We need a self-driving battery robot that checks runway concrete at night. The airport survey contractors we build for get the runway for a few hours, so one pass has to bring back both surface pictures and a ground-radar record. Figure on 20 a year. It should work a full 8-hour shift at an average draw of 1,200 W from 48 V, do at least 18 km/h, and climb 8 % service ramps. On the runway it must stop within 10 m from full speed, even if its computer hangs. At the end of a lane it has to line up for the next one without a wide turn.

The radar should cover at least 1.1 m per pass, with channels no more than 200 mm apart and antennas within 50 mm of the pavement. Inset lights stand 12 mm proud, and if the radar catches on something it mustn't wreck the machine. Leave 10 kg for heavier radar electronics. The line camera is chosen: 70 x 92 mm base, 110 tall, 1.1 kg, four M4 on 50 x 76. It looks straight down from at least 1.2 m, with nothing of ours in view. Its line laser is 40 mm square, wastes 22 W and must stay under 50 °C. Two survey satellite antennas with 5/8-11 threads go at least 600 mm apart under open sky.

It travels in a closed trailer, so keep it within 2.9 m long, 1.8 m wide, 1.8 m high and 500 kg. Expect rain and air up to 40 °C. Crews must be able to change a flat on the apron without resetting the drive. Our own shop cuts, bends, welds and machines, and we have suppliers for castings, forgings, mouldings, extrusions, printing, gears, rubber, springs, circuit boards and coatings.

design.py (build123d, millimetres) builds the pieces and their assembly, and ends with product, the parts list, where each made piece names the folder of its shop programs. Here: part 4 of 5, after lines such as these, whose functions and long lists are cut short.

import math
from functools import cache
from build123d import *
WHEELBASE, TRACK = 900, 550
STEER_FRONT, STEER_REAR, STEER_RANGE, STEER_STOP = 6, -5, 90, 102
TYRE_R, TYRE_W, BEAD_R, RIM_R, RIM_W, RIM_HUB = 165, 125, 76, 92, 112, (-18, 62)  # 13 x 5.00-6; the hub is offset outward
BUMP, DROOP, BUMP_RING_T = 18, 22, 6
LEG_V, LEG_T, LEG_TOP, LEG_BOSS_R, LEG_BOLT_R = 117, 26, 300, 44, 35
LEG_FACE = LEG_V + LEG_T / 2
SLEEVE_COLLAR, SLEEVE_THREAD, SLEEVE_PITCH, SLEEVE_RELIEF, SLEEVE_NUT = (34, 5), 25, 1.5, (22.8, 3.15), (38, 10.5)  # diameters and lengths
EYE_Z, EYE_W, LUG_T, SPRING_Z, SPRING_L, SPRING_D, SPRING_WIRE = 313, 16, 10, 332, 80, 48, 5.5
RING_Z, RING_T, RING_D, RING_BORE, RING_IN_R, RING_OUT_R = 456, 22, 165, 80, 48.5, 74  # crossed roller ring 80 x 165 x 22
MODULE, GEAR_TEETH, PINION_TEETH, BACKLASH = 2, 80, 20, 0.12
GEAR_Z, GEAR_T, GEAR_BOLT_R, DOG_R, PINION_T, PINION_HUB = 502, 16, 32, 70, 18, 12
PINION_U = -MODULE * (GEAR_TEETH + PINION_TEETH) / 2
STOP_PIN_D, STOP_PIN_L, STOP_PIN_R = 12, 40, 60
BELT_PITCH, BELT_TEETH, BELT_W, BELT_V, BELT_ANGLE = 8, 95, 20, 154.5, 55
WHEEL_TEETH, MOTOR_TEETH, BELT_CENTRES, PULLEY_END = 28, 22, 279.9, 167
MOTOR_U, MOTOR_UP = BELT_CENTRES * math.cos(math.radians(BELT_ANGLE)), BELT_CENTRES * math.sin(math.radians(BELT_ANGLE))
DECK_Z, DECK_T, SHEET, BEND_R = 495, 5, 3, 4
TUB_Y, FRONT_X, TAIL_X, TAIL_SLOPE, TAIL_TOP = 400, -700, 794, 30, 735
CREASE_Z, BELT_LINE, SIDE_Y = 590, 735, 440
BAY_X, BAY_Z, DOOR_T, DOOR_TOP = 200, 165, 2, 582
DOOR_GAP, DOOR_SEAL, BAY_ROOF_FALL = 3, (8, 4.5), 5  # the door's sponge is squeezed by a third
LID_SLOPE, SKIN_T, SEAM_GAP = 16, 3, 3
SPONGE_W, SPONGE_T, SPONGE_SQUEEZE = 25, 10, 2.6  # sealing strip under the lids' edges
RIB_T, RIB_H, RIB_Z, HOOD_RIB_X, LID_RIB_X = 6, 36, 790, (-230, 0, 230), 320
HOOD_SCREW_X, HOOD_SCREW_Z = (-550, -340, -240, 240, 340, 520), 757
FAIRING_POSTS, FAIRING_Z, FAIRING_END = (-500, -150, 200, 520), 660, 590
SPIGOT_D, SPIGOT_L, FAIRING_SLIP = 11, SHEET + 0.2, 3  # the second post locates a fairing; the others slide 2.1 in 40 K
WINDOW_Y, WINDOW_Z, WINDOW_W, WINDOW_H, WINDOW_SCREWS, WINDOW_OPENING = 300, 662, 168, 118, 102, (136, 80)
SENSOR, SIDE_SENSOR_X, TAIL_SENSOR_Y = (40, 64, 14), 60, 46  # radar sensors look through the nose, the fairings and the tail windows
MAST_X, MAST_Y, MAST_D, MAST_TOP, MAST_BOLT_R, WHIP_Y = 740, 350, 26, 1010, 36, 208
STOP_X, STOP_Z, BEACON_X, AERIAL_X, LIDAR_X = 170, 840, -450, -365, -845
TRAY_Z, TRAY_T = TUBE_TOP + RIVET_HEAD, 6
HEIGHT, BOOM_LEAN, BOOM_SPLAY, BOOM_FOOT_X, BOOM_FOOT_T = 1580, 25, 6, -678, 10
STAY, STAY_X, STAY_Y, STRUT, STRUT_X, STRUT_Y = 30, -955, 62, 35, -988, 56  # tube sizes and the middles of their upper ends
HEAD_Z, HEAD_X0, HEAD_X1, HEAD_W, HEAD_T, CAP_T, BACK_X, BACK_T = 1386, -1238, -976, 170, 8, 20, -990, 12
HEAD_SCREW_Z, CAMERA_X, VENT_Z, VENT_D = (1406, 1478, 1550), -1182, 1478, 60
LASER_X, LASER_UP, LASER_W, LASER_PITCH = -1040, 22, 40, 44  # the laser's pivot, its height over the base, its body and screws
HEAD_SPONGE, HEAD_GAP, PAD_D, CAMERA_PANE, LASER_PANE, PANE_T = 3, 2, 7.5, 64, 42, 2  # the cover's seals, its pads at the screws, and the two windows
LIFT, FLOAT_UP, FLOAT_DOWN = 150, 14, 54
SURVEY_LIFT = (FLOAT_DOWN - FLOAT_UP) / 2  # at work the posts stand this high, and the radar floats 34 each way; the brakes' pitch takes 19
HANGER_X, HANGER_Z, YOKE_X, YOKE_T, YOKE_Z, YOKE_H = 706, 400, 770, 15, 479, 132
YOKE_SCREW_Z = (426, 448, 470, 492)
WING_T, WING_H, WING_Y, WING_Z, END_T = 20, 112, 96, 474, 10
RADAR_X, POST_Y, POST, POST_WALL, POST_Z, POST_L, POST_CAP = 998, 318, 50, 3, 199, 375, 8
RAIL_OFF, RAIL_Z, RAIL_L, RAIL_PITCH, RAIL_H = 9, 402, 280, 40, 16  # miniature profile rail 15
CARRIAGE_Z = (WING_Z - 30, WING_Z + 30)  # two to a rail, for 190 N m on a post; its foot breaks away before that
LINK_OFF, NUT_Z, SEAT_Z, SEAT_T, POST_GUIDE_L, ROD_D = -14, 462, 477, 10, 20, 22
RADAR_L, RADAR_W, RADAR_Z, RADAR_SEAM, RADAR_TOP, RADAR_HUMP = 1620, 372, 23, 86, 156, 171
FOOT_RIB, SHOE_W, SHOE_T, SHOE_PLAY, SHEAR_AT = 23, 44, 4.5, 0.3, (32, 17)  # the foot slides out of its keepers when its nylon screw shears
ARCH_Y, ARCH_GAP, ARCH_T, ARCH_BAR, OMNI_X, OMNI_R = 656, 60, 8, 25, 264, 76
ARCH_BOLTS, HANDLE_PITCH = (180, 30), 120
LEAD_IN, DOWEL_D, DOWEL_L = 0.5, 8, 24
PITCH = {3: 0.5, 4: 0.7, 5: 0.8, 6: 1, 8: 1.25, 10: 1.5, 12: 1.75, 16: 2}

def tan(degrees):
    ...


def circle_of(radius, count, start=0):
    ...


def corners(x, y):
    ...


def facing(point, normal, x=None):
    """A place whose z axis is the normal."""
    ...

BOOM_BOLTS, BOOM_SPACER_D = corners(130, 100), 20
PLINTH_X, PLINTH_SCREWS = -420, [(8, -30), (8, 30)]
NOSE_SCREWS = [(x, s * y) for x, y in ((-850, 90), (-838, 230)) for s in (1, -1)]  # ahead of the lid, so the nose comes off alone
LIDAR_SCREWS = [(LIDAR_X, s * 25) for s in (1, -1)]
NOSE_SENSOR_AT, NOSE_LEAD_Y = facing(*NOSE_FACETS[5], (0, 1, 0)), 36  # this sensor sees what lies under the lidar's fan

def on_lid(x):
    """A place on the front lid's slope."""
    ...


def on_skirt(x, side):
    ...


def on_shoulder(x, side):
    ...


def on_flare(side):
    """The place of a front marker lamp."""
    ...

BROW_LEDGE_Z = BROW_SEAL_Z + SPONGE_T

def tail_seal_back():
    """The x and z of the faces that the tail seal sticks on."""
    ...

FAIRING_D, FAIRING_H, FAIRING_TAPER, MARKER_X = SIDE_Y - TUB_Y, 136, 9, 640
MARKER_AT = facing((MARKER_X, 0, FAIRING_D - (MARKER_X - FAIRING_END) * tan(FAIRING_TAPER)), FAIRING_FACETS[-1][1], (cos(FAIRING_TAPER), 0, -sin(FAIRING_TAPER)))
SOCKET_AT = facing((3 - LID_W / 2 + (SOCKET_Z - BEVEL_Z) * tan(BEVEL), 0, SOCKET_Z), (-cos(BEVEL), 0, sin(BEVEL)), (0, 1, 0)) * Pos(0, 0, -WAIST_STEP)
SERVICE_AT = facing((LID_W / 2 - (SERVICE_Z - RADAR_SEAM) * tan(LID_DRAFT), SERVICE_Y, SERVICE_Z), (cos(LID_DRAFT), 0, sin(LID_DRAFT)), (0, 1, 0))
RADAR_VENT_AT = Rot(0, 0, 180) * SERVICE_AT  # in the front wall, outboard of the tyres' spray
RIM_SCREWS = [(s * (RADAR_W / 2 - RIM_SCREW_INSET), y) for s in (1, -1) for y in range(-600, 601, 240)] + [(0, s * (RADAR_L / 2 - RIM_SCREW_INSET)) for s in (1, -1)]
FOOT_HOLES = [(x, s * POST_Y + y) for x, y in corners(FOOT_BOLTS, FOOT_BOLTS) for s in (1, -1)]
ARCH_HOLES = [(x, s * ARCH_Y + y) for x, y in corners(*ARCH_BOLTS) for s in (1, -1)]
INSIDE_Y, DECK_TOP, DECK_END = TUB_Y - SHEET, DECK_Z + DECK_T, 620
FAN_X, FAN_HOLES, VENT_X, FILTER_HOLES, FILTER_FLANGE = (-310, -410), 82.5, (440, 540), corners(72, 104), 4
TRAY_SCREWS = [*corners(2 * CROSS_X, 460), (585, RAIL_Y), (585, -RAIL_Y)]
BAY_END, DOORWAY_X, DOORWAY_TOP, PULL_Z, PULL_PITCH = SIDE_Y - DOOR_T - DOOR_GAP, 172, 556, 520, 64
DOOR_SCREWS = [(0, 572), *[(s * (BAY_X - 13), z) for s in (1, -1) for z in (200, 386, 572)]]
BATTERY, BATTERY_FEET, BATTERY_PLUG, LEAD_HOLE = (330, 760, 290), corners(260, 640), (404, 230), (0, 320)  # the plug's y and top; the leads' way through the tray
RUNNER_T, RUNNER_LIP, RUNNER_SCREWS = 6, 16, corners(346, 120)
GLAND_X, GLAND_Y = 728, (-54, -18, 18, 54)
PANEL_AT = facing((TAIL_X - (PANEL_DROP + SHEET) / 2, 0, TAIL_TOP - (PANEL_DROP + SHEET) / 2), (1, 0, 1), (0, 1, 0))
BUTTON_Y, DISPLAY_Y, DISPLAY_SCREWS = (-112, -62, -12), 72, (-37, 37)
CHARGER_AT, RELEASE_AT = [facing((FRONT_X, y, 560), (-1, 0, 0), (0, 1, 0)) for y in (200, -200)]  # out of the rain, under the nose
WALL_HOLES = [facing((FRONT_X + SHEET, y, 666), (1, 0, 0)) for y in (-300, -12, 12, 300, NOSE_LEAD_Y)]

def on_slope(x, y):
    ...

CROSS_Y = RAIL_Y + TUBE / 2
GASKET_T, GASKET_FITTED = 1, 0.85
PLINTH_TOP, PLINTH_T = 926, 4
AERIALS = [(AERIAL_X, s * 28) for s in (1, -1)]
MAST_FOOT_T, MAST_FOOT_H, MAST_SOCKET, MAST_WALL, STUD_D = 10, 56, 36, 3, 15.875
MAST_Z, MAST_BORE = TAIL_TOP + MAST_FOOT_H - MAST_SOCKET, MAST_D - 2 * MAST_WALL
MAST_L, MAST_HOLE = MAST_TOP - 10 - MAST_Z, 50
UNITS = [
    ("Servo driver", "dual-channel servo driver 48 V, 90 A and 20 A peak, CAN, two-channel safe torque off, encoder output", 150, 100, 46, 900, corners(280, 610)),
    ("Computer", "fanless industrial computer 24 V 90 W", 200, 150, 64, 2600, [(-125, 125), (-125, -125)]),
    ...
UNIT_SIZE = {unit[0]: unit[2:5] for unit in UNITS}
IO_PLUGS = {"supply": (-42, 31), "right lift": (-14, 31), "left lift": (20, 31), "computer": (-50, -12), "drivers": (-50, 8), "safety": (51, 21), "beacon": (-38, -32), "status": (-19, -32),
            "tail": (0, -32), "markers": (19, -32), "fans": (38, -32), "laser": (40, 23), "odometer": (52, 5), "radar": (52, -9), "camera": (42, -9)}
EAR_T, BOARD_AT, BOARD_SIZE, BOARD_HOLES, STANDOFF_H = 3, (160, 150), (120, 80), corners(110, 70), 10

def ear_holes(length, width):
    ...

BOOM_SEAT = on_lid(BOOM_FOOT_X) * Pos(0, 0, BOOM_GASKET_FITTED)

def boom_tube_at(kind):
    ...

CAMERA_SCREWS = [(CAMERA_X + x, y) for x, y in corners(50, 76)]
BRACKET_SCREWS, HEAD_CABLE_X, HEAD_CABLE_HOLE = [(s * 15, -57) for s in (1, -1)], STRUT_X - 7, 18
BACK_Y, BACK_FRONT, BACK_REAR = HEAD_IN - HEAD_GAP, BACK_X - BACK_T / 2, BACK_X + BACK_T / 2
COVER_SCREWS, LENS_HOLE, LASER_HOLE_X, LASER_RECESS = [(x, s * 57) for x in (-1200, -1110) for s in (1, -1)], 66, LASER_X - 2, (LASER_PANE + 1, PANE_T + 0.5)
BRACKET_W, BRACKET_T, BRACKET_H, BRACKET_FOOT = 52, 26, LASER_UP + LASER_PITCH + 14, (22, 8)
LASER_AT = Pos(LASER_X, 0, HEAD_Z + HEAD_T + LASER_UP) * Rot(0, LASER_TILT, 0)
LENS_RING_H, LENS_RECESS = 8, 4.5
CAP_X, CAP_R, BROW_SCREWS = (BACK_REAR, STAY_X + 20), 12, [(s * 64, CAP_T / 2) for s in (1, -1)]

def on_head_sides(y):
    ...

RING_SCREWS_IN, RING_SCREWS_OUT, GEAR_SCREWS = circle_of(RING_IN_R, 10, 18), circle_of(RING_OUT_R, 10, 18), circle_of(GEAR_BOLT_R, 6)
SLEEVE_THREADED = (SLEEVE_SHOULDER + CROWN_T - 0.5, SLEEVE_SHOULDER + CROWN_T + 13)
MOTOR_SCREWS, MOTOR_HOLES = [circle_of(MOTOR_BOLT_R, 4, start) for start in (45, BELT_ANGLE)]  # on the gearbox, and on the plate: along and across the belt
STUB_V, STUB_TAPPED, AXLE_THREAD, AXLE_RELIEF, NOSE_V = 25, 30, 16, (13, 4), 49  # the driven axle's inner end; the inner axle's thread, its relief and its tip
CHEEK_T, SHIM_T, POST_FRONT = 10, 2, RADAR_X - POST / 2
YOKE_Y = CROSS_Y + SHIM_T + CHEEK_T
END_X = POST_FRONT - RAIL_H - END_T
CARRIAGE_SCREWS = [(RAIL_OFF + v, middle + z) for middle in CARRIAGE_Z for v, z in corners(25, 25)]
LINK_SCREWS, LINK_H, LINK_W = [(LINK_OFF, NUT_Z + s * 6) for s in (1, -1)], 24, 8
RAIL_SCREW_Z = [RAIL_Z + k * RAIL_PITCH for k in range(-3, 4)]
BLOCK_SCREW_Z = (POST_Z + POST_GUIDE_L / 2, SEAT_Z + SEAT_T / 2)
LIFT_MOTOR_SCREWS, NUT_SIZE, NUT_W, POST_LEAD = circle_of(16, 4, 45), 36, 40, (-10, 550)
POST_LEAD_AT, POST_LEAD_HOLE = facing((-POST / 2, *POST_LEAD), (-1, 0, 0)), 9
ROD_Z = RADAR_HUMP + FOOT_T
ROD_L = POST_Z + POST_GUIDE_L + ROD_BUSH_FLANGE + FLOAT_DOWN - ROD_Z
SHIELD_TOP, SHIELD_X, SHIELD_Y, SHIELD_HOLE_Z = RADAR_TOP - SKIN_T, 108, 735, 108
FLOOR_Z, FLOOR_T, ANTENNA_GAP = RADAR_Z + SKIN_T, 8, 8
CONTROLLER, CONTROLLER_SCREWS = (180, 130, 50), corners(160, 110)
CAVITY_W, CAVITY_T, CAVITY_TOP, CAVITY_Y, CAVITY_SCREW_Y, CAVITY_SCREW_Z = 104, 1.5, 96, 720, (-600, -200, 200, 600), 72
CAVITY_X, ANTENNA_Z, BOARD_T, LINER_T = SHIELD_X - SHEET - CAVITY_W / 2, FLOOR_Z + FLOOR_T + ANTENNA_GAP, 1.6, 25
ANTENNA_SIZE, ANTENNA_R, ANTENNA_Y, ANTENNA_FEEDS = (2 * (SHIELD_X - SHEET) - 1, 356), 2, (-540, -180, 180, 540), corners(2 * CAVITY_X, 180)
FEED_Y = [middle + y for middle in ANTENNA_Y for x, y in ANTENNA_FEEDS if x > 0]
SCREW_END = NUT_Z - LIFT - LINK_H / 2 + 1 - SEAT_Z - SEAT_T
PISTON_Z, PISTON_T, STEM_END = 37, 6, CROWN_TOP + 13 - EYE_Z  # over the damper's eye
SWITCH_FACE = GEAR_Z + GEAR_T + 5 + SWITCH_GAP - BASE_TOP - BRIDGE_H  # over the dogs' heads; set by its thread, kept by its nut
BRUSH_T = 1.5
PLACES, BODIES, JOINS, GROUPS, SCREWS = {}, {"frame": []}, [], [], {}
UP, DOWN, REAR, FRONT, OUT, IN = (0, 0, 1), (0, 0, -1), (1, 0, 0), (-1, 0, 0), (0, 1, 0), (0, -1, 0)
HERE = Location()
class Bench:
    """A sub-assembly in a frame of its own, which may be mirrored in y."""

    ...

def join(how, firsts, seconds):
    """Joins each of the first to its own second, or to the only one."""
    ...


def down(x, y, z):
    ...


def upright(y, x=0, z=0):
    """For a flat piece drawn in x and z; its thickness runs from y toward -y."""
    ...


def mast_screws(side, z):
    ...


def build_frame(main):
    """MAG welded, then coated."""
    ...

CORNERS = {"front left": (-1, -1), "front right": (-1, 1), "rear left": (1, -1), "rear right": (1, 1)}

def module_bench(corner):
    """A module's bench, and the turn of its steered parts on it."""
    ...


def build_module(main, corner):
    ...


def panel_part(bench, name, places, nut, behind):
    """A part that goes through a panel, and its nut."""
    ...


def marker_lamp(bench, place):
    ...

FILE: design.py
def build_electrics(main):
    for x in FAN_X:
        main.put("Fan", Pos(x, 0, DECK_TOP))
        main.screws("Button", 4, 30, [(x + a, b, DECK_TOP + 25) for a, b in corners(FAN_HOLES, FAN_HOLES)])
    for x in FAN_X + VENT_X:
        main.put("Air filter", down(x, 0, DECK_Z), travel=12)
        main.screws("Button", 4, 8, [down(x + a, b, DECK_Z - FILTER_FLANGE) for a, b in FILTER_HOLES])
    panel_part(main, "Cable gland", [on_slope(GLAND_X, y) for y in GLAND_Y], "Gland nut M16", SHEET)
    for name, y in zip(("Start button", "Off button", "Key switch"), BUTTON_Y):
        panel_part(main, name, [PANEL_AT * Pos(y, 0)], "Panel nut M22", SHEET)
        main.under_ledge(0)
    main.put("Battery display", PANEL_AT * Pos(DISPLAY_Y, 0))
    main.screws("Button", 3, 6, [PANEL_AT * Pos(DISPLAY_Y + y, 0, 3) for y in DISPLAY_SCREWS])
    panel_part(main, "Charging socket", [CHARGER_AT], "Gland nut M32", SHEET)
    panel_part(main, "Release switch", [RELEASE_AT], "Panel nut M22", SHEET)
    join("snap", main.put("Small grommet", WALL_HOLES, travel=60), ["Front wall-1"])
    for x in (MARKER_X, SIDE_SENSOR_X):
        join("snap", main.put("Small grommet", [facing((x, s * TUB_Y, FAIRING_Z), (0, s, 0)) for s in (1, -1)], travel=20), ["Tub side right-1", "Tub side left-1"])
    for s in (1, -1):
        main.put("Tail lamp", facing((TAIL_X - SHEET, s * WINDOW_Y, WINDOW_Z), FRONT, (0, s, 0)), travel=30)
        main.under_ledge(s)
        main.put("Window gasket", facing((TAIL_X, s * WINDOW_Y, WINDOW_Z), REAR, OUT))
        pane = Bench(facing((TAIL_X + GASKET_FITTED, s * WINDOW_Y, WINDOW_Z), REAR, OUT))
        window = pane.put("Tail window", HERE)
        join("glue", pane.put("Obstacle sensor", down(s * TAIL_SENSOR_Y, 0, 0), travel=20), window)
        main.take(f"{'right' if s > 0 else 'left'} window", pane, REAR, 30)
        main.screws("Button", 4, 16, [facing((TAIL_X + GASKET_FITTED + 3, s * WINDOW_Y, WINDOW_Z + k * WINDOW_SCREWS / 2), REAR) for k in (1, -1)])
        panel_part(main, "Whip antenna", [Pos(MAST_X, s * WHIP_Y, TAIL_TOP)], "Thin nut M12", SHEET)
        main.under_ledge(0)
    for s, way, name in ((1, OUT, "right"), (-1, IN, "left")):
        at = facing((0, s * TUB_Y, FAIRING_Z), way, REAR)
        side = Bench(at)
        fairing = side.put("Fairing", HERE)
        posts = side.put("Fairing post", [(x, 0, 0) for x in FAIRING_POSTS], DOWN)
        join("glue", posts, fairing), join("press", side.put("Insert M5", [down(x, 0, -SPIGOT_L) for x in FAIRING_POSTS], travel=14), posts)
        marker_lamp(side, MARKER_AT)
        join("glue", side.put("Obstacle sensor", down(SIDE_SENSOR_X, 0, FAIRING_D - SKIN_T), travel=40), fairing)
        main.take(f"{name} fairing", side, way, 50)
        main.put("Large washer M5", [at * down(x, 0, -SPIGOT_L) for x in FAIRING_POSTS], travel=6)
        main.screws("Button", 5, 10, [at * down(x, 0, -SPIGOT_L - 1.2) for x in FAIRING_POSTS])
    tray, top = main.aside(), TRAY_Z + TRAY_T
    sheet = tray.put("Equipment tray", Pos(0, 0, TRAY_Z))
    join("snap", tray.put("Tray grommet", Pos(*LEAD_HOLE, top), travel=12), sheet)
    for name, _, length, width, _, _, places in UNITS:
        tray.put(name, [(*p, top) for p in places])
    tray.screws("Button", 4, 8, [(x + a, y + b, top + EAR_T) for _, _, length, width, _, _, places in UNITS for x, y in places for a, b in ear_holes(length, width)])
    holes = [(BOARD_AT[0] + x, BOARD_AT[1] + y) for x, y in BOARD_HOLES]
    tray.put("Standoff", [(*p, top) for p in holes], travel=10)
    tray.put("IO board", Pos(*BOARD_AT, top + STANDOFF_H))
    tray.screws("Button", 3, 6, [(*p, top + STANDOFF_H + 1.6) for p in holes])
    main.take("equipment", tray, UP, 300)
    main.screws("Button", 5, 20, [(*p, top) for p in TRAY_SCREWS])
    for s, turn in ((1, 0), (-1, 180)):  # in by the right door, then out to the bay's wall
        main.steps.append({"put": [main.copy("Battery runner", Pos(0, 0, BAY_Z + SHEET) * Rot(0, 0, turn))], "path": [[0, 0, 40], [-s * 60, 0, 0], [0, 900, 0]]})
    main.screws("Button", 5, 16, [down(*p, BAY_Z) for p in RUNNER_SCREWS])
    main.put("Battery", Pos(0, 0, BAY_Z + SHEET + RUNNER_T), OUT, 850)
    main.screws("Button", 8, 25, [down(*p, BAY_Z) for p in BATTERY_FEET])
    for turn, name in ((0, "right"), (180, "left")):
        door = Bench(Rot(0, 0, turn))
        sheet = door.put("Door", HERE)
        join("glue", door.put("Door seal", upright(SIDE_Y - DOOR_T), travel=30) + door.put("Door spacer", [upright(SIDE_Y - DOOR_T, *p) for p in DOOR_SCREWS], travel=10), sheet)
        door.put("Door pull", facing((0, SIDE_Y, PULL_Z), OUT, REAR))
        door.screws("Button", 4, 10, [facing((s * PULL_PITCH / 2, SIDE_Y - DOOR_T, PULL_Z), IN) for s in (1, -1)])
        side = main.within(Rot(0, 0, turn))
        side.take(f"{name} door", door, OUT, 50)
        side.screws("Button", 5, 10, [facing((x, SIDE_Y, z), OUT) for x, z in DOOR_SCREWS])


def ribbed(bench, name, rib_name, places):
    panel = bench.put(name, HERE)
    join("glue", bench.put(rib_name, [Plane.YZ.offset(x - RIB_T / 2).location for x in places], DOWN), panel)
    return panel


def build_covers(main):
    """The middle hood goes on last: four screws open the way to the tray and to all four steering drives."""
    nose = main.aside()
    shell = nose.put("Nose", HERE)
    join("glue", nose.put("Nose coaming", Pos(0, 0, BELT_LINE), travel=20), shell)
    for s in (1, -1):
        marker_lamp(nose, on_flare(s))
    join("glue", nose.put("Obstacle sensor", NOSE_SENSOR_AT * down(0, 0, -SKIN_T), travel=20), shell)
    main.take("nose", nose, FRONT, 320)
    main.screws("Button", 5, 10, [(*p, BELT_LINE) for p in NOSE_SCREWS])
    main.put("Lidar", Pos(LIDAR_X, 0, BELT_LINE))
    main.screws("Button", 5, 16, [down(*p, BELT_LINE - SKIN_T - SHEET) for p in LIDAR_SCREWS])
    lid, plinth = main.aside(), on_lid(PLINTH_X)
    panel = ribbed(lid, "Front lid", "Front lid rib", [-LID_RIB_X])
    ledge = lid.put("Brow ledge", Pos(0, 0, BROW_LEDGE_Z), DOWN, 30)
    join("glue", lid.put("Front seam seal", HERE, DOWN, 20) + ledge, panel), join("glue", lid.put("Brow seal", HERE, DOWN, 30), ledge)
    signals = main.aside()
    body = signals.put("Beacon plinth", plinth)
    join("press", signals.put("Insert M4", [plinth * down(*p, 0) for p in PLINTH_SCREWS], travel=12), body)
    signals.put("Beacon", Pos(BEACON_X, 0, PLINTH_TOP))
    signals.put("Thin nut M12", down(BEACON_X, 0, PLINTH_TOP - PLINTH_T))
    signals.put("Aerial", [(*p, PLINTH_TOP) for p in AERIALS])
    signals.put("Aerial nut", [down(*p, PLINTH_TOP - PLINTH_T) for p in AERIALS])
    lid.take("beacon", signals, UP, 40)
    lid.screws("Button", 4, 12, [plinth * down(*p, -SKIN_T) for p in PLINTH_SCREWS])
    for name, leads in (("Lead grommet", [(BEACON_X, 0)]), ("Aerial grommet", AERIALS)):
        join("snap", lid.put(name, [on_lid(x) * down(0, y, -SKIN_T) for x, y in leads], travel=12), panel)
    main.take("front lid", lid, UP, 150)
    lid = main.aside()
    panel = ribbed(lid, "Rear lid", "Rear lid rib", [LID_RIB_X])
    x, z = tail_seal_back()
    backing = lid.put("Tail rib", Plane.YZ.offset(x - RIB_T).location, DOWN, 70) + lid.put("Corner ledge", [Pos(0, 0, z), down(0, 0, z + RIB_T)], DOWN, 20)
    join("glue", lid.put("Rear seam seal", HERE, DOWN, 20) + backing, panel), join("glue", backing, lid.put("Tail seal", HERE, DOWN, 20))
    main.take("rear lid", lid, UP, 120)
    hood = main.aside()
    ribbed(hood, "Middle hood", "Hood rib", HOOD_RIB_X)
    panel_part(hood, "Stop button", [on_shoulder(-s * STOP_X, s) for s in (1, -1)], "Panel nut M22", SKIN_T)
    panel_part(hood, "Status lamp", [on_shoulder(s * STOP_X, s) for s in (1, -1)], "Panel nut M22", SKIN_T)
    main.take("middle hood", hood, UP, 250)
    main.screws("Button", 5, 10, [on_skirt(x, s) for s in (1, -1) for x in HOOD_SCREW_X])
    for s, name in ((1, "right"), (-1, "left")):
        join("snap", main.put("Small grommet", Pos(MAST_X, s * MAST_Y, TAIL_TOP), travel=12), ["Tail-1"])
        mast = Bench(Pos(MAST_X, s * MAST_Y, 0))
        foot = mast.put("Mast foot", Pos(0, 0, TAIL_TOP))
        tube = mast.put("Mast", Pos(0, 0, MAST_Z))
        join("glue", foot + mast.put("Mast stud", Pos(0, 0, MAST_Z + MAST_L)), tube)
        join("snap", mast.put("Mast grommet", facing((-MAST_D / 2, 0, MAST_Z + MAST_L - MAST_HOLE), FRONT), travel=12), tube)
        main.take(f"{name} mast", mast, UP, 30)
        main.screws("Button", 5, 16, mast_screws(s, TAIL_TOP + MAST_FOOT_T))
        main.put("Satellite antenna", Pos(MAST_X, s * MAST_Y, MAST_TOP))

def build_boom(main):
    """TIG welded, then coated."""
    boom, left = main.aside(), Bench(mirrored=True)
    foot = boom.put("Boom foot", BOOM_SEAT)
    left.steps = boom.steps
    tubes = {kind: boom.put(f"Boom {kind} right", boom_tube_at(kind), UP) + left.put(f"Boom {kind} left", boom_tube_at(kind), UP) for kind in ("stay", "strut")}
    base = boom.put("Head base", Pos(0, 0, HEAD_Z), FRONT)
    back = boom.put("Head back", facing((BACK_FRONT, 0, HEAD_Z + HEAD_T), REAR, OUT), FRONT)
    cap = boom.put("Boom cap", Pos(0, 0, HEIGHT - CAP_T))
    join("weld", tubes["stay"] + tubes["strut"], foot), join("weld", tubes["strut"] + back, base), join("weld", tubes["stay"] + back, cap)
    plug = boom.copy("Head cable plug", Pos(HEAD_CABLE_X, STRUT_Y, HEAD_Z))
    boom.steps.append({"put": [plug], "path": [[0, 0, HEAD_T + 2], [-40, 0, 0]]})
    ring = boom.put("Lens ring", Pos(CAMERA_X, 0, HEAD_Z), DOWN, 12)
    join("press", [plug], base), join("glue", ring + boom.put("Laser window", down(LASER_HOLE_X, 0, HEAD_Z + LASER_RECESS[1]), travel=8), base)
    join("glue", boom.put("Camera window", down(CAMERA_X, 0, HEAD_Z + LENS_RECESS - LENS_RING_H), travel=8), ring)
    boom.put("Camera", Pos(CAMERA_X, 0, HEAD_Z + HEAD_T))
    boom.screws("Button", 4, 16, [down(*p, HEAD_Z) for p in CAMERA_SCREWS])
    boom.put("Laser bracket", Pos(LASER_X, 0, HEAD_Z + HEAD_T))
    boom.screws("Button", 5, 16, [(LASER_X + x, y, HEAD_Z + HEAD_T + BRACKET_FOOT[1]) for x, y in BRACKET_SCREWS])
    boom.put("Line laser", LASER_AT, OUT, 100)
    boom.screws("Button", 4, 35, [LASER_AT * facing((0, -LASER_W / 2 - BRACKET_T, z), IN) for z in (0, LASER_PITCH)])
    join("glue", boom.put("Head vent", facing((BACK_REAR, 0, VENT_Z), REAR, OUT), travel=20), back)
    on_cap = facing((CAP_X[1], 0, HEIGHT - CAP_T), REAR, OUT)
    boom.put("Boom brow", on_cap)
    boom.screws("Button", 5, 10, [on_cap * Pos(*p, SHEET) for p in BROW_SCREWS])
    hood = boom.aside()
    cover = hood.put("Head cover", HERE)
    join("press", hood.put("Insert M4", [down(*p, HEAD_Z + HEAD_T) for p in COVER_SCREWS], travel=20), cover)
    join("glue", hood.put("Head gasket", Pos(0, 0, HEAD_Z + HEAD_T + HEAD_GAP - HEAD_SPONGE), DOWN, 20), cover)
    join("glue", hood.put("Head seal", HERE, REAR, 20), cover)
    boom.take("head cover", hood, UP, 220)
    boom.screws("Button", 4, 16, [down(*p, HEAD_Z) for p in COVER_SCREWS])
    boom.screws("Button", 4, 12, on_head_sides(HEAD_W / 2))
    main.put("Boom spacer", [on_lid(BOOM_FOOT_X) * Pos(*p, -SKIN_T) for p in BOOM_BOLTS], travel=10)
    main.put("Boom gasket", on_lid(BOOM_FOOT_X), travel=10)
    main.take("boom", boom, UP, 40)
    main.screws("Cap", 8, 25, [BOOM_SEAT * Pos(*p, BOOM_FOOT_T) for p in BOOM_BOLTS])


def post_bench(side, body="frame", steps=None):
    return Bench(Pos(RADAR_X, side * POST_Y, 0), side < 0, body, steps=steps)


def build_lift(main):
    yoke = main.aside()
    face = yoke.put("Yoke plate", facing((YOKE_X - YOKE_T, 0, YOKE_Z), REAR, OUT))
    join("weld", yoke.put("Yoke cheek", [upright(YOKE_Y), upright(CHEEK_T - YOKE_Y)], FRONT), face)
    for s in (1, -1):
        side = post_bench(s, steps=yoke.steps)
        wing = side.put("Wing", facing((YOKE_X - RADAR_X, WING_Y - POST_Y, WING_Z), (1, -1, 0), (1, 1, 0)), REAR)
        join("weld", face + side.put("End plate", facing((END_X - RADAR_X, 0, 0), REAR, OUT), turn_over=END_T), wing)
    main.take("cross member", yoke, REAR, 120)
    main.put("Yoke shim", [upright(CROSS_Y + SHIM_T, HANGER_X), upright(-CROSS_Y, HANGER_X)], DOWN, 110)
    main.screws("Cap", 8, 25, [facing((HANGER_X, s * YOKE_Y, z), (0, s, 0)) for s in (1, -1) for z in YOKE_SCREW_Z])
    for s, name in ((1, "right"), (-1, "left")):
        post = post_bench(s, "posts")
        tube = post.put(f"Post {name}", HERE)
        drive, on_seat = post.aside(), Pos(0, 0, SEAT_Z + SEAT_T)
        drive.put("Motor seat", Pos(0, 0, SEAT_Z))
        drive.unit([("Lift motor", on_seat, None), ("Lift screw", on_seat, f"{name} lift screw")], UP, 200)
        drive.screws("Button", 3, 16, [down(*p, SEAT_Z) for p in LIFT_MOTOR_SCREWS])
        drive.put("Lift nut", Pos(0, 0, NUT_Z - LINK_H / 2), DOWN, 180, body="frame", turn_over=LINK_H)
        post.take(f"{name} lift drive", drive, UP, 300)
        foot = post.aside()
        guide = foot.put("Rod guide", Pos(0, 0, POST_Z))
        bush = foot.put("Rod bush" if s > 0 else "Slotted bush", Pos(0, 0, POST_Z), travel=40)
        if s < 0:
            join("press", bush, guide)
        rod = foot.put("Float rod", Pos(0, 0, ROD_Z), travel=ROD_L, body="radar")
        join("press", foot.put("Float buffer", Pos(0, 0, ROD_Z), DOWN, 15, body="radar"), rod)
        foot.put("Post foot", Pos(0, 0, RADAR_HUMP), DOWN, body="radar")
        foot.screws("Countersunk", 8, 25, [down(0, 0, RADAR_HUMP + 0.1)], body="radar")
        post.take(f"{name} float", foot, DOWN, 90)
        post.screws("Button", 5, 10, [facing((0, k * POST / 2, z), (0, k, 0)) for k in (1, -1) for z in BLOCK_SCREW_Z])
        join("glue", post.put("Slot brush", facing((-POST / 2 - BRUSH_T, 0, 0), REAR, OUT), FRONT, 20, turn_over=BRUSH_T), tube)
        on_front = lambda z: facing((-POST / 2, RAIL_OFF, z), FRONT, UP)
        _, *carriages = post.unit([("Profile rail", on_front(RAIL_Z), None), *[("Rail carriage", on_front(z), "frame") for z in CARRIAGE_Z]], FRONT, 20)
        for heights in (RAIL_SCREW_Z[:4], RAIL_SCREW_Z[4:]):
            post.screws("Cap", 3, 10, [on_front(z) * Pos(0, 0, 5.5) for z in heights])
        post.steps[-1]["aside"] = {carriage: [0, 0, -LIFT] for carriage in carriages}
        post.put("Nut link", facing((-NUT_SIZE / 2, LINK_OFF, NUT_Z), FRONT, OUT), travel=30, body="frame")
        join("snap", post.put("Post grommet", POST_LEAD_AT, travel=12), tube)
        join("snap", post.put("Post cap", Pos(0, 0, POST_Z + POST_L)), tube)
        side = post_bench(s, steps=main.steps)
        side.take(f"{name} post", post, REAR, 40)
        side.put("Washer M3", [facing((END_X - RADAR_X, *p), FRONT) for p in CARRIAGE_SCREWS], travel=6)
        side.screws("Cap", 3, 14, [facing((END_X - RADAR_X - 0.5, *p), FRONT) for p in CARRIAGE_SCREWS])
        side.screws("Cap", 4, 40, [facing((END_X - RADAR_X, *p), FRONT) for p in LINK_SCREWS])


OMNI = {f"radar wheel {k + 1}": p for k, p in enumerate(corners(2 * OMNI_X, 2 * ARCH_Y))}


def build_radar(main):
    radar = Bench(Pos(RADAR_X, 0, 0), body="radar")
    shield = radar.put("Radar shield", HERE)
    join("press", radar.put("Clinch nut M6", [down(*p, SHIELD_TOP - SHEET) for p in FOOT_HOLES + ARCH_HOLES], travel=10), shield)
    radar.put("Radar controller", down(0, 0, SHIELD_TOP - SHEET))
    radar.screws("Button", 4, 10, [(*p, SHIELD_TOP) for p in CONTROLLER_SCREWS])
    pads = radar.put("Foot pad", [(0, s * POST_Y, SHIELD_TOP) for s in (1, -1)])
    join("glue", pads, shield)
    cavities = []
    for turn, name in ((0, "receiving"), (180, "sending")):
        side = radar.within(Rot(0, 0, turn) * Pos(CAVITY_X, 0, 0))
        row = side.aside()
        cavities += (cavity := row.put("Antenna cavity", HERE))
        join("press", row.put("Clinch nut M5", [facing((CAVITY_W / 2 - CAVITY_T, y, CAVITY_SCREW_Z), FRONT) for y in CAVITY_SCREW_Y], travel=6), cavity)
        join("snap", row.put("Coax grommet", [(0, y, CAVITY_TOP) for y in FEED_Y], travel=10), cavity)
        join("glue", row.put("Radar liner", Pos(0, 0, CAVITY_TOP - CAVITY_T - LINER_T), DOWN, 70), cavity)
        side.take(f"{name} cavity", row, DOWN, 70)
        side.screws("Button", 5, 8, [facing((CAVITY_W / 2 + SHEET, y, CAVITY_SCREW_Z), REAR) for y in CAVITY_SCREW_Y])
    boards = radar.put("Antenna board", [(0, y, ANTENNA_Z) for y in ANTENNA_Y], DOWN)  # plugged in and tested while all is still open
    for cavity in cavities:
        join("glue", boards, [cavity])
    top = radar.aside()
    lid = top.put("Radar lid", HERE)
    panel_part(top, "Radar socket", [SOCKET_AT], "Gland nut M20", SKIN_T)
    panel_part(top, "Service socket", [SERVICE_AT], "Thin nut M12", SKIN_T)
    panel_part(top, "Radar vent", [RADAR_VENT_AT], "Thin nut M12", SKIN_T)
    radar.take("radar lid", top, UP, 150)
    radar.put("Lid spacer", [(*p, z - SKIN_T) for holes, z in ((FOOT_HOLES, RADAR_HUMP), (ARCH_HOLES, RADAR_TOP)) for p in holes], travel=10)
    for s, name in ((1, "right"), (-1, "left")):
        arch = radar.aside().within(Pos(0, s * ARCH_Y, 0) * Rot(0, 0, 0 if s > 0 else 180))
        bridge = arch.put("Arch bridge", Pos(0, 0, RADAR_TOP))
        join("weld", arch.put("Arch cheek", upright(ARCH_GAP / 2 + ARCH_T), OUT) + arch.put("Arch cheek", upright(-ARCH_GAP / 2), IN), bridge)
        for body, (x, y) in OMNI.items():
            if y * s > 0:
                on_axle = lambda v, way=OUT: facing((s * x, v, OMNI_R), way, DOWN)
                arch.unit([("Omni wheel", on_axle(0), body), ("Omni wheel sleeve", on_axle(-ARCH_GAP / 2), None)], DOWN, 120)
                arch.screws("Button", 8, 90, [on_axle(ARCH_GAP / 2 + ARCH_T)])
                arch.put("Lock nut M8", on_axle(-ARCH_GAP / 2 - ARCH_T, IN), travel=20)
        arch.put("Radar handle", Pos(0, 0, RADAR_TOP + ARCH_BAR))
        arch.screws("Cap", 6, 30, [down(k * HANDLE_PITCH / 2, 0, RADAR_TOP + 7) for k in (1, -1)])
        radar.take(f"{name} arch", arch, UP, 180)
    radar.screws("Cap", 6, 30, [(*p, RADAR_TOP + ARCH_BAR - 7) for p in ARCH_HOLES])
    bottom = radar.aside()
    tray = bottom.put("Radar tray", HERE)
    join("glue", bottom.put("Radar floor", Pos(0, 0, FLOOR_Z), travel=80), tray)
    radar.take("radar tray", bottom, DOWN, 100)
    join("glue", tray, lid)  # a bead of peelable sealant; when worn, the tray is unscrewed and renewed
    radar.screws("Button", 3, 10, [down(*p, RADAR_SEAM - SKIN_T) for p in RIM_SCREWS])
    radar.put("Nut M3", [(*p, RADAR_SEAM + SKIN_T) for p in RIM_SCREWS], travel=6)
    main.take("radar", radar, REAR, 300)
    for turn, way in ((0, OUT), (180, IN)):
        main.put("Foot keeper", [Pos(RADAR_X, s * POST_Y, RADAR_HUMP) * Rot(0, 0, turn) for s in (1, -1)], way, 40, body="radar")
    main.screws("Cap", 6, 35, [(RADAR_X + x, y, ROD_Z) for x, y in FOOT_HOLES], body="radar")
    main.put("Shear screw", [(RADAR_X + SHEAR_AT[0], s * POST_Y + SHEAR_AT[1], ROD_Z) for s in (1, -1)], travel=12, body="radar")


def build_robot():
    main = Bench()
    build_frame(main)
    for corner in CORNERS:
        build_module(main, corner)
    for build in (build_electrics, build_covers, build_boom, build_lift, build_radar):
        build(main)
    return GROUPS + main.steps


def copies(name, piece):
    return [place * piece for place in PLACES[name]]


# ==== Pieces
ORANGE, WRAP, CREAM, WHITE = "#e0561c paint", "#8f9198 paint", "#dedbcb paint", "#f1f1ee paint"
STEEL, SHEET_ALLOY, ALLOY = "mild steel S235", "aluminium 5052-H32", "aluminium 6061-T6"
MADE = [
    (STEEL, ORANGE, "Deck, Frame rail, Cross tube, Front wall, Tail, Panel cheek, Control panel, Bay half, Door rail, Battery stop, Tail gusset, Pedestal gusset, Pedestal top"),
    (STEEL, WRAP, "Tub side right, Tub side left, Bay roof"), (STEEL, CREAM, "Lift hanger"), ("structural steel S355", WHITE, "Yoke plate, Yoke cheek, Wing, End plate"),
    ("ABS", WRAP, "Front lid, Middle hood, Rear lid, Nose, Fairing"), ("ABS", "grey plastic", "Fairing post, Hood rib, Front lid rib, Rear lid rib, Nose coaming, Brow ledge, Tail rib, Corner ledge, Radar floor"), ("ABS", "#e4e6f0 paint", "Radar lid, Radar tray"),
    (SHEET_ALLOY, WRAP, "Door"), (SHEET_ALLOY, CREAM, "Motor cover a, Motor cover b"), (SHEET_ALLOY, "aluminium", "Radar shield, Antenna cavity"),
    (ALLOY, "aluminium", "Equipment tray, Steering base, Steering hub, Motor bridge, Crown, Pulley bridge, Laser bracket, Fork leg, Spring seat, Motor seat, Motor steady, Jack block, Rod guide, Nut link, Post foot, Foot keeper, Foot pad"),
    (ALLOY, CREAM, "Drive plate a, Drive plate b, Inner arm, Post right, Post left"), (ALLOY, "#6f7173 paint", "Arch cheek, Arch bridge"),
    (ALLOY, WHITE, "Boom foot, Boom stay right, Boom stay left, Boom strut right, Boom strut left, Head base, Head back, Boom cap, Boom brow, Lens ring, Mast foot, Mast, Mast stud"),
    ("PA12", CREAM, "Belt case a, Belt case b, Odometer cover, Post cap"), ("PA12", WHITE, "Head cover"), ("PA12", WRAP, "Beacon plinth"),
    ("alloy steel 42CrMo4", "blackened steel", "Steering gear"), ("alloy steel 42CrMo4", "zinc steel", "Axle, Inner axle, Guide sleeve"),  # from quenched and tempered bar
    ("case-hardening steel 16MnCr5", "blackened steel", "Steering pinion"), ("hardened shaft steel", "chrome", "Guide rod"), ("acetal (POM)", "black plastic", "Rod bush, Slotted bush, Battery runner"),
    ("stainless steel 304", "stainless steel", "End washer, Float rod, Fairlead, Boom spacer, Lid spacer, Door spacer, Yoke shim"), ("spring steel", "black paint", "Coil spring"), ("phosphor bronze", "bronze", "Lift nut"),
    ("rubber NR", "black rubber", "Bump ring, Float buffer"), ("rubber EPDM", "black rubber", "Lamp gasket, Window gasket, Boom gasket, Hub plug"), ("acrylic", "#151214 plastic", "Tail window"), ("foam", "dark grey foam", "Radar liner, Head gasket"), ("FR4", "green plastic", "IO board, Antenna board"),
]


def thread(male, d, start, end, pitch=None):
    return {"male": male, "d": d, "pitch": pitch or PITCH[d], "from": list(start), "to": list(end)}


def tapped_at(d, places, z0, z1):
    return [thread(False, d, (*p, z0), (*p, z1)) for p in places]


def stud(d, length, pitch=None):
    return [thread(True, d, (0, 0, 0), (0, 0, -length), pitch)]


def bought(name, material, finish, grams, threads=None, **more):
    return {"bought": name, "material": material, "finish": finish, "grams": grams, **({"threads": threads} if threads else {}), **more}


def pieces():
    wheel = "wheel 13 x 5.00-6, turf tyre on a cast alloy rim with 30 mm keyed bore, 150 kg"
    drive = "servo gear motor 48 V 1.2 kW 3000 rpm, encoder, spring brake 48 V 5 N m, planetary gearbox 7:1"
    steer = "servo gear motor 48 V 400 W 3000 rpm, absolute encoder, planetary gearbox 30:1"
    lift = "planetary gear motor 24 V 50 W 600 rpm with Hall encoder, end switches and lead screw Tr10x2"
    ring, damper = "sealed bolted crossed roller bearing 80 x 165 x 22, static 50.9 kN", "oil damper with spring seat, eye and M10 stem, stroke 42"
    rail, omni = "profile rail with two carriages, miniature 15, long, 280 long, 6.37 kN each", "double omni wheel 152 x 56 with sealed ball bearings (2RS), 50 kg"
    black, pulley_end = "black plastic", LEG_FACE - PULLEY_END + 0.5
    table = {name: {"folder": name.lower().replace(" ", "_"), "material": material, "finish": finish} for material, finish, names in MADE for name in names.split(", ")}
    table["Lift nut"]["threads"] = [thread(False, 10, (0, 0, 0), (0, 0, LINK_H), 2)]
    table["Axle"]["threads"] = tapped_at(AXLE_THREAD, [(0, 0)], STUB_V, STUB_V + STUB_TAPPED)
    table["Inner axle"]["threads"] = [thread(True, AXLE_THREAD, (0, 0, 1 - STUB_V), (0, 0, -NOSE_V))]
    table["Guide sleeve"]["threads"] = [thread(True, SLEEVE_THREAD, *[(0, 0, z) for z in SLEEVE_THREADED], SLEEVE_PITCH)]
    table["Mast stud"]["threads"] = [thread(True, STUD_D, (0, 0, 14), (0, 0, 28), 25.4 / 11)]
    standards = {"Cap": "ISO4762", "Button": "ISO7380", "Countersunk": "ISO10642", "Set": "ISO4026"}
    table |= {name: {"bought": f"{standards[kind]} M{d}x{length}", "finish": "stainless steel"} for name, (kind, d, length) in SCREWS.items()}
    table |= {name: bought(what, "aluminium", "dark grey paint", grams) for name, what, _, _, _, grams, _ in UNITS}
    return table | {
        "Lock nut M4": {"bought": "ISO10511 M4"}, "Lock nut M8": {"bought": "ISO7040 M8"}, "Lock nut M10": {"bought": "ISO7040 M10"}, "Clinch nut M6": {"bought": "CLINCH M6"}, "Clinch nut M5": {"bought": "CLINCH M5"},
        "Nut M3": {"bought": "ISO4032 M3"}, "Nut M6": {"bought": "ISO4032 M6"}, "Switch nut": {"bought": "ISO4035 M8x1"}, "Washer M3": {"bought": "ISO7089 M3"},
        "Rivet nut M5": bought("blind rivet nut M5, reduced head, sheet 0.5-3, steel", "steel", "zinc steel", 1.6, tapped_at(5, [(0, 0)], -6.4, -11.9)),
        **{f"{end} seam seal": bought("self-adhesive EPDM gutter seal 38 x 12.5 with hollow web and lip, cut to length", "rubber", "black rubber", 170) for end in ("Front", "Rear")},
        "Charging socket": bought("sealed charging socket M32, 60 V 60 A, touch-proof, with cap", "pa6", black, 140, stud(32, 16, 1.5)),
        "Thin nut M12": bought("panel nut M12x1", "brass", "nickel", 4, [thread(False, 12, (0, 0, 0), (0, 0, 4), 1)]),
        **{f"{kind} nut M{d}": bought(f"panel nut M{d}x1.5", "pa6", "grey plastic", 3, [thread(False, d, (0, 0, 0), (0, 0, 5), 1.5)]) for kind, d in (("Gland", 16), ("Gland", 20), ("Gland", 32), ("Panel", 22))},
        "Standoff": bought("hexagon standoff M3x10, male and female", "brass", "nickel", 2, [*stud(3, 5), thread(False, 3, (0, 0, STANDOFF_H), (0, 0, 3))]),
        "Wheel key": bought("parallel key DIN 6885 A 8 x 7 x 32", "steel", "steel", 13), "Pulley key": bought("parallel key DIN 6885 A 6 x 6 x 28", "steel", "steel", 8),
        "Sleeve nut": bought("self-locking slotted shaft nut GUK M25x1.5 with nylon insert", "steel", "zinc steel", 40, [thread(False, SLEEVE_THREAD, (0, 0, 0), (0, 0, SLEEVE_NUT[1]), SLEEVE_PITCH)]),
        "Guide bush": bought("wrapped composite bush 16 x 18 x 20, PTFE-lined", "bronze", "bronze", 8), "Rod wiper": bought("double-lip wiper ring 16 x 22 x 3", "rubber", "black rubber", 1),
        "Stop pin": bought(f"hardened dowel pin {STOP_PIN_D} m6 x {STOP_PIN_L}, steel, ISO 8734", "steel", "ground steel", 35),
        **{name: bought(f"self-adhesive EPDM sponge strip {SPONGE_W} x {SPONGE_T}, cut to length", "foam", "black rubber", 40) for name in ("Brow seal", "Tail seal")},
        "Door seal": bought(f"self-adhesive EPDM sponge strip {DOOR_SEAL[0]} x {DOOR_SEAL[1]}, cut to length", "foam", "black rubber", 10),
        "Head seal": bought(f"self-adhesive EPDM sponge strip {BACK_T} x {HEAD_SPONGE}, cut to length and punched", "foam", "black rubber", 4),
        "Head cable plug": bought("split sealing insert for three cables, for an 18 hole", "rubber", "black rubber", 2),
        **{name: bought(f"anti-reflection coated glass window {d} x {PANE_T}", "glass", "clear", grams) for name, d, grams in (("Camera window", CAMERA_PANE, 16), ("Laser window", LASER_PANE, 7))},
        "Shear screw": bought("nylon 6.6 pan head screw M4x8, shears at 400 N", "pa6", "white plastic", 0.2, stud(4, 8)),
        "Slot brush": bought("self-adhesive nylon brush strip, 12 mm bristles, cut to length", "pa6", black, 5, flexible=True),
        "Air filter": bought("louvred filter grille for 92 mm fans, with mat, IP54", "abs", black, 55), "Head vent": bought("round louvred vent 78 with membrane, IP65, for a 60 hole", "abs", "light grey plastic", 30),
        "Large washer M5": bought("large or penny washer M5, 20 x 1.2, zinc steel", "steel", "zinc steel", 2.7), "Insert M5": {"bought": "INSERT M5x10"},
        **{f"Wheel bearing {name} ring": bought("sealed ball bearing 6205-2RS, 25 x 52 x 15, static 7.8 kN", "bearing steel", "ground steel", grams) for name, grams in (("outer", 83), ("inner", 47))},
        "Pinion bearing outer ring": {"bought": "BEARING 6005"}, "Pinion bearing inner ring": {"bought": "BEARING 6005"},
        **{f"Pulley bearing {name} ring": bought("sealed ball bearing 61808-2RS, 40 x 52 x 7, static 3.75 kN", "bearing steel", "ground steel", grams) for name, grams in (("outer", 20), ("inner", 14))},
        "Tyre": bought(wheel, "rubber", "black rubber", 2800), "Rim": bought(wheel, "aluminium", "#77797b paint", 1500),
        "Wheel pulley": bought("timing pulley 8M, 28 teeth, 20 mm belt, bore 20, keyway", "steel", "blackened steel", 680),
        "Motor pulley": bought("timing pulley 8M, 22 teeth, 20 mm belt, bore 20, keyway, hub finished to 40 k5", "steel", "blackened steel", 420),
        "Drive belt": bought("timing belt 8 mm, carbon cords, 20 wide, endless, 760 long, 95 teeth", "rubber", "black rubber", 75, flexible=True),
        "Drive motor": bought(drive, "aluminium", "black paint", 6400, tapped_at(6, MOTOR_SCREWS, 0, 15)),
        "Drive motor shaft": bought(drive, "steel", "steel", 175, tapped_at(8, [(0, 0)], pulley_end, pulley_end + 22)),
        "Steering motor": bought(steer, "aluminium", "black paint", 2570, tapped_at(5, circle_of(26, 4, 45), 0, 12.5)), "Steering motor shaft": bought(steer, "steel", "steel", 82),
        "Lift motor": bought(lift, "steel", "steel", 520, tapped_at(3, LIFT_MOTOR_SCREWS, 0, 8)), "Lift screw": bought(lift, "steel", "steel", 110, [thread(True, 10, (0, 0, -4), (0, 0, SCREW_END), 2)]),
        "Slewing outer ring": bought(ring, "bearing steel", "dark grey steel", 1479), "Slewing inner ring": bought(ring, "bearing steel", "ground steel", 1121, tapped_at(5, RING_SCREWS_IN, 0, RING_T)),
        "Damper body": bought(damper, "aluminium", "black paint", 180), "Damper rod": bought(damper, "steel", "chrome", 90, [thread(True, 10, (0, 0, STEM_END), (0, 0, STEM_END - 22))]),
        "Limit switch": bought("inductive proximity switch M8x1, 24 V, senses all metals at 2 mm", "brass", "nickel", 14, [thread(True, 8, (0, 0, 22), (0, 0, SWITCH_FACE), 1)]),
        "Odometer": bought("magnetic encoder module 5 V, 4096 lines", "pa6", black, 30, tapped_at(3, [(14, 0), (-14, 0)], 16, 0)), "Odometer magnet": {"bought": "MAGNET 10x3"},
        "Junction box": bought("sealed junction box with screened gland M25, three M5 stud terminals of 125 A for 6 mm2 ring lugs, and a keyed 12-pole socket for brake, encoder and odometer", "aluminium", "light grey paint", 440),
        "Profile rail": bought(rail, "bearing steel", "ground steel", 297), "Rail carriage": bought(rail, "bearing steel", "ground steel", 92, tapped_at(3, corners(25, 25), RAIL_H, RAIL_H - 4)),
        "Omni wheel": bought(omni, "rubber", "black rubber", 780), "Omni wheel sleeve": bought(omni, "steel", "steel", 70),
        "Radar handle": bought("bow handle 120, tapped M6", "pa6", black, 70, tapped_at(6, [(s * HANDLE_PITCH / 2, 0) for s in (1, -1)], 0, 15)),
        "Door pull": bought("bow handle 64, tapped M4", "aluminium", "dark grey paint", 45, tapped_at(4, [(s * PULL_PITCH / 2, 0) for s in (1, -1)], 0, 10)),
        "Battery": bought("lithium iron phosphate battery 48 V 200 Ah with protection, thermistors, isolator, fuse and touch-proof plug 175 A", "steel", "dark blue paint", 90000, tapped_at(8, BATTERY_FEET, 0, 18)),
        "Fan": bought("fan 92 x 25, 24 V 3 W", "pa6", black, 110),
        "Stop button": bought("mushroom-head emergency stop switch, 22 mm hole, latching, 2 NC 24 V 3 A", "pa6", "red plastic", 56, stud(22, 13, 1.5)),
        "Status lamp": bought("pilot lamp 22 mm, LED 24 V 0.5 W", "pa6", "#a01828 plastic", 20, stud(22, 13, 1.5)),
        "Start button": bought("push button 22 mm, 1 NO", "pa6", "green plastic", 25, stud(22, 13, 1.5)), "Off button": bought("push button 22 mm, 1 NC", "pa6", "red plastic", 25, stud(22, 13, 1.5)),
        "Key switch": bought("key switch 22 mm, 2 NO", "pa6", black, 50, stud(22, 13, 1.5)), "Battery display": bought("battery gauge display 48 V", "abs", black, 45),
        "Release switch": bought("key switch 22 mm, 1 NO and 1 NC, 60 V DC 3 A", "pa6", black, 50, stud(22, 13, 1.5)),
        "Marker lamp": bought("LED side marker lamp 24 V 1 W", "pc", "#e07a14 plastic", 18, stud(12, 14, 1)),
        "Tail lamp": bought("LED tail lamp 24 V 5 W", "pc", "#a01828 plastic", 220, tapped_at(4, [(0, s * WINDOW_SCREWS / 2) for s in (1, -1)], 0, 12)),
        "Beacon": bought("LED beacon 24 V 6 W", "pc", "#e88a10 plastic", 130, stud(12, 14, 1)), "Aerial": bought("stub aerial 4G and wifi", "pa6", black, 20, stud(6, 8, 0.75)),
        "Aerial nut": bought("panel nut M6x0.75", "brass", "nickel", 0.6, [thread(False, 6, (0, 0, 0), (0, 0, 2.5), 0.75)]), "Insert M4": {"bought": "INSERT M4x8"},
        "Mast grommet": bought("grommet for an 8 hole in tube, bore 3", "rubber", "black rubber", 0.3), "Post grommet": bought("grommet for a 9 hole in a 3 wall, bore 6", "rubber", "black rubber", 0.5),
        "Lead grommet": bought("slit grommet for a 10 hole in a 3 wall, bore 4", "rubber", "black rubber", 0.7), "Aerial grommet": bought("slit grommet for a 10 hole in a 3 wall, bore 3", "rubber", "black rubber", 0.7),
        "Small grommet": bought("grommet for a 14 hole in 3 sheet, bore 8", "rubber", "black rubber", 1), "Large grommet": bought("grommet for a 34 hole in 2 sheet, bore 30", "rubber", "black rubber", 2),
        "Tray grommet": bought("grommet for a 34 hole in 6 sheet, bore 28", "rubber", "black rubber", 4), "Coax grommet": bought("grommet for a 10 hole in 1.5 sheet, bore 3", "rubber", "black rubber", 0.6),
        "Dowel": {"bought": f"ISO2338 {DOWEL_D}x{DOWEL_L}"},
        "Diamond pin": bought(f"hardened diamond locating pin {DOWEL_D} x {DOWEL_L}, shank m6, relieved end g6", "steel", "ground steel", 8),
        "Whip antenna": bought("whip antenna 433 MHz", "steel", "black paint", 110, stud(12, 14, 1)),
        "Satellite antenna": bought("multi-band survey GNSS antenna, 5/8-11 mount", "abs", "white plastic", 380, [thread(False, STUD_D, (0, 0, 0), (0, 0, 20), 25.4 / 11)]),
        "Cable gland": bought("cable gland M16x1.5", "pa6", black, 9, stud(16, 10, 1.5)), "Radar socket": bought("sealed circular socket M20 with its breakaway plug, 24 V, trigger and Ethernet", "aluminium", "nickel", 60, stud(20, 14, 1.5)),
        "Lidar": bought("lidar 12 V 7 W with two protective-field outputs, 190 degrees in use", "aluminium", "dark grey paint", 270, tapped_at(5, [(0, y) for _, y in LIDAR_SCREWS], 0, 12)),
        "Obstacle sensor": bought("sealed 77 GHz obstacle radar 24 V 2 W, 160 x 80 degrees, with stop outputs and an adhesive face", "abs", black, 50),
        "Camera": bought("2D and 3D line camera 24 V 12 W", "aluminium", "black paint", 1100, tapped_at(4, [(x - CAMERA_X, y) for x, y in CAMERA_SCREWS], 0, 10)),
        "Line laser": bought("line laser 24 V 30 W, cooled through its mounting face, case to 50 C, with enable input and thermal cut-out", "aluminium", "black paint", 480, [thread(False, 4, (0, -LASER_W / 2, z), (0, 10 - LASER_W / 2, z)) for z in (0, LASER_PITCH)]),
        "Radar controller": bought("16-channel ground radar controller 24 V 30 W", "aluminium", "aluminium", 1900, tapped_at(4, CONTROLLER_SCREWS, 0, 10)),
        "Service socket": bought("sealed service socket M12x1, 8-pole, with screw cap", "brass", "blackened steel", 22, stud(12, 10, 1)),
        "Radar vent": bought("screw-in membrane vent M12x1 with its seal, IP67, 2 litres a minute at 7 kPa", "pa6", "light grey plastic", 3, stud(12, 10, 1)),
    }

def mechanism():
    joints, couples, drives, springs, stops, wheels = [], [], [], [], [], []

    def joint(name, kind, on, moves, at, axis, **more):
        joints.append({"name": name, "type": kind, "on": on, "moves": moves, "at": list(at), "axis": list(axis), **more})

    for n, (corner, (end, side)) in enumerate(CORNERS.items(), 1):
        fixed, angle = module_bench(corner)
        steered, pose = fixed.within(Rot(0, 0, angle)), STEER_REAR if end > 0 else STEER_FRONT
        crown, carrier, forward = f"{corner} crown", f"{corner} carrier", steered.way(OUT) * -side  # a wheel's positive turn drives toward the boom
        joint(f"{corner} steering", "hinge", "frame", crown, fixed.point((0, 0, RING_Z)), UP, range=[-STEER_RANGE - pose, STEER_RANGE - pose])
        joint(f"{corner} pinion", "hinge", "frame", f"{corner} pinion", fixed.point((PINION_U, 0, GEAR_Z)), UP)
        joint(f"{corner} springing", "slide", crown, carrier, fixed.point((0, 0, LEG_TOP)), UP, range=[-DROOP, BUMP])
        joint(f"{corner} wheel", "hinge", carrier, f"{corner} wheel", fixed.point((0, 0, TYRE_R)), forward)
        joint(f"{corner} motor shaft", "hinge", carrier, f"{corner} motor shaft", steered.point((MOTOR_U, BELT_V, TYRE_R + MOTOR_UP)), forward)
        couples.append({"follows": f"{corner} pinion", "drive": f"{corner} steering", "ratio": -GEAR_TEETH / PINION_TEETH, "between": [f"Steering pinion-{n}", f"Steering gear-{n}"]})
        couples.append({"follows": f"{corner} motor shaft", "drive": f"{corner} wheel", "between": [f"Motor pulley-{n}", f"Wheel pulley-{n}"], "belt": f"Drive belt-{n}"})
        # 1.27 N m x 120 x 0.85 at the crown, and twice that within the gearbox's 70 N m; 3.8 N m x 8.9 x 0.92 at the wheel, which turns 337 rpm: 21 km/h
        drives.append({"joint": f"{corner} steering", "by": [f"Steering motor-{n}", f"Steering motor shaft-{n}"], "rated": 130, "peak": 260, "speed": 90})
        drives.append({"joint": f"{corner} wheel", "by": [f"Drive motor-{n}", f"Drive motor shaft-{n}"], "rated": 31, "peak": 90, "speed": 2020, "brake": True})
        springs += [{"copy": f"Coil spring-{2 * n - 1 + k}", "from": [carrier, list(steered.point((0, v, SPRING_Z)))], "to": [crown, list(steered.point((0, v, SPRING_Z + SPRING_L)))]} for k, v in enumerate((LEG_V, -LEG_V))]
        stops += [{"joint": f"{corner} springing", "at": BUMP, "between": [f"Bump ring-{4 * n - 3}", f"Guide sleeve-{4 * n - 3}"]},
                  {"joint": f"{corner} springing", "at": -DROOP, "between": [f"Damper body-{2 * n}", f"Damper rod-{2 * n}"]}]
        wheels.append([f"{corner} wheel", f"Tyre-{n}"])
    joint("radar lift", "slide", "frame", "posts", (POST_FRONT, 0, WING_Z), UP, range=[0, LIFT])
    joint("radar float", "slide", "posts", "radar", (RADAR_X, 0, POST_Z), UP, range=[-FLOAT_DOWN, FLOAT_UP], holds_by="load", after={"radar lift": FLOAT_DOWN})
    stops += [{"joint": "radar float", "at": -FLOAT_DOWN, "between": ["Float rod-1", "Rod bush-1"]}, {"joint": "radar float", "at": FLOAT_UP, "between": ["Float buffer-1", "Rod guide-1"]}]
    for n, (side, name) in enumerate(((1, "right"), (-1, "left")), 1):
        joint(f"{name} lift screw", "hinge", "posts", f"{name} lift screw", (RADAR_X, side * POST_Y, SEAT_Z), UP)
        couples.append({"follows": f"{name} lift screw", "drive": "radar lift", "ratio": 180, "between": [f"Lift screw-{n}", f"Lift nut-{n}"]})
    drives.append({"joint": "radar lift", "by": ["Lift motor-1", "Lift screw-1"], "rated": 1200, "peak": 1500, "speed": 20})  # two motors of 0.8 N m at the board's 2.9 A
    for body, (x, y) in OMNI.items():
        joint(body, "hinge", "radar", body, (RADAR_X + x, y, OMNI_R), IN)
        wheels.append([body, BODIES[body][0]])
    bends = [[f"Slot brush-{n}", part] for n in (1, 2) for part in (f"Nut link-{n}", f"Cap screw M4x40-{2 * n - 1}", f"Cap screw M4x40-{2 * n}")]
    return {"joints": joints, "couples": couples, "drives": drives, "springs": springs, "stops": stops, "bends": bends, "rolls": {"along": list(FRONT), "wheels": wheels}}


def steer(front, rear):
    return {f"{corner} steering": (rear - STEER_REAR if end > 0 else front - STEER_FRONT) for corner, (end, _) in CORNERS.items()}


def on_the_spot():
    """Every axle points at the robot's middle."""
    toe = round(math.degrees(math.atan(WHEELBASE / TRACK)), 1)
    return {f"{corner} steering": -end * side * toe - (STEER_REAR if end > 0 else STEER_FRONT) for corner, (end, side) in CORNERS.items()}


SHOW = [
    {"move": {**steer(0, 0), "radar lift": SURVEY_LIFT, "radar float": -SURVEY_LIFT}, "seconds": 0.5}, {"light": True, "move": {"roll": 900}, "seconds": 1.8},
    {"move": {"radar lift": LIFT, "radar float": -FLOAT_DOWN}, "seconds": 1.2}, {"move": steer(80, 80), "seconds": 1}, {"move": on_the_spot(), "seconds": 1.2},
    {"move": {**steer(STEER_FRONT, STEER_REAR), "radar lift": 0, "radar float": 0}, "seconds": 1.2},
]


RED, BLACK, POWER, DATA, SIGNAL, SAFE = "red rubber", "black rubber", "orange rubber", "blue rubber", "grey rubber", "yellow rubber"
TRUNK_Y, TRUNK_Z, BEND = 172, 668, 3.5  # the harness runs along both sides of the tray; bends in cable diameters


class Harness:
    def __init__(self):
        self.cables, self.taken = [], {}

    def lay(self, d, finish, *way):
        """A cable from corner to corner. A corner is a point on the frame, or [body, point]."""
        way = [(p[0], Vector(p[1])) if isinstance(p, list) else ("frame", Vector(p)) for p in way]
        legs = [b - a for (_, a), (_, b) in zip(way, way[1:])]
        through = [(*way[0], legs[0])]
        for k, ((body, p), a, b) in enumerate(zip(way[1:], legs, legs[1:])):
            cut = min(BEND * d * tan(a.get_angle(b) / 2) + d / 2, a.length * (0.48 if k else 0.95), b.length * (0.48 if k < len(legs) - 2 else 0.95))
            through += [(body, p - a.normalized() * cut, a), (body, p + b.normalized() * cut, b)]
        through.append((*way[-1], legs[-1]))
        self.cables.append({"d": d, "finish": finish, "through": [[body, [round(v, 1) for v in p], [round(v, 3) for v in w.normalized()]] for body, p, w in through]})

    def count(self, key, step=1):
        self.taken[key] = self.taken.get(key, 0) + step
        return self.taken[key] - step

    def socket(self, name, d):
        """The next free place on a unit's socket strip, or a plug of the IO board."""
        if name in IO_PLUGS:
            return Vector(BOARD_AT[0] + IO_PLUGS[name][0], BOARD_AT[1] + IO_PLUGS[name][1], TRAY_Z + TRAY_T + STANDOFF_H + 2)
        unit, _, number = name.partition("-")
        length, _, height = UNIT_SIZE[unit]
        return PLACES[unit][int(number or 1) - 1].position + Vector(8 - length / 2 + self.count(name, d + 1) + d / 2, 0, height + 6)

    def link(self, d, finish, first, second):
        """From one unit on the tray to another."""
        a, b = self.socket(first, d), self.socket(second, d)
        z = max(a.Z, b.Z, 624) + 4.2 * d + 3 * (self.count("link") % 5)
        self.lay(d, finish, a, (a.X, a.Y, z), (b.X, b.Y, z), b)

    def trunk(self, d, finish, way, name):
        """From a part's own way, along the trunk, to a unit on the tray."""
        last, end = Vector(way[-1]), self.socket(name, d)
        side = 1 if last.Y >= 0 else -1
        k = self.count(("trunk", side, last.X > end.X))
        y, z = side * (TRUNK_Y + 8 * (k % 4)), TRUNK_Z + 8 * (k // 4)
        toward = 1 if end.X > last.X else -1
        run = [(last.X + toward * 60, y, z), (end.X - toward * 60, y, z)] if abs(end.X - last.X) > 160 else []
        self.lay(d, finish, *way, *run, (end.X, end.Y, z), end)
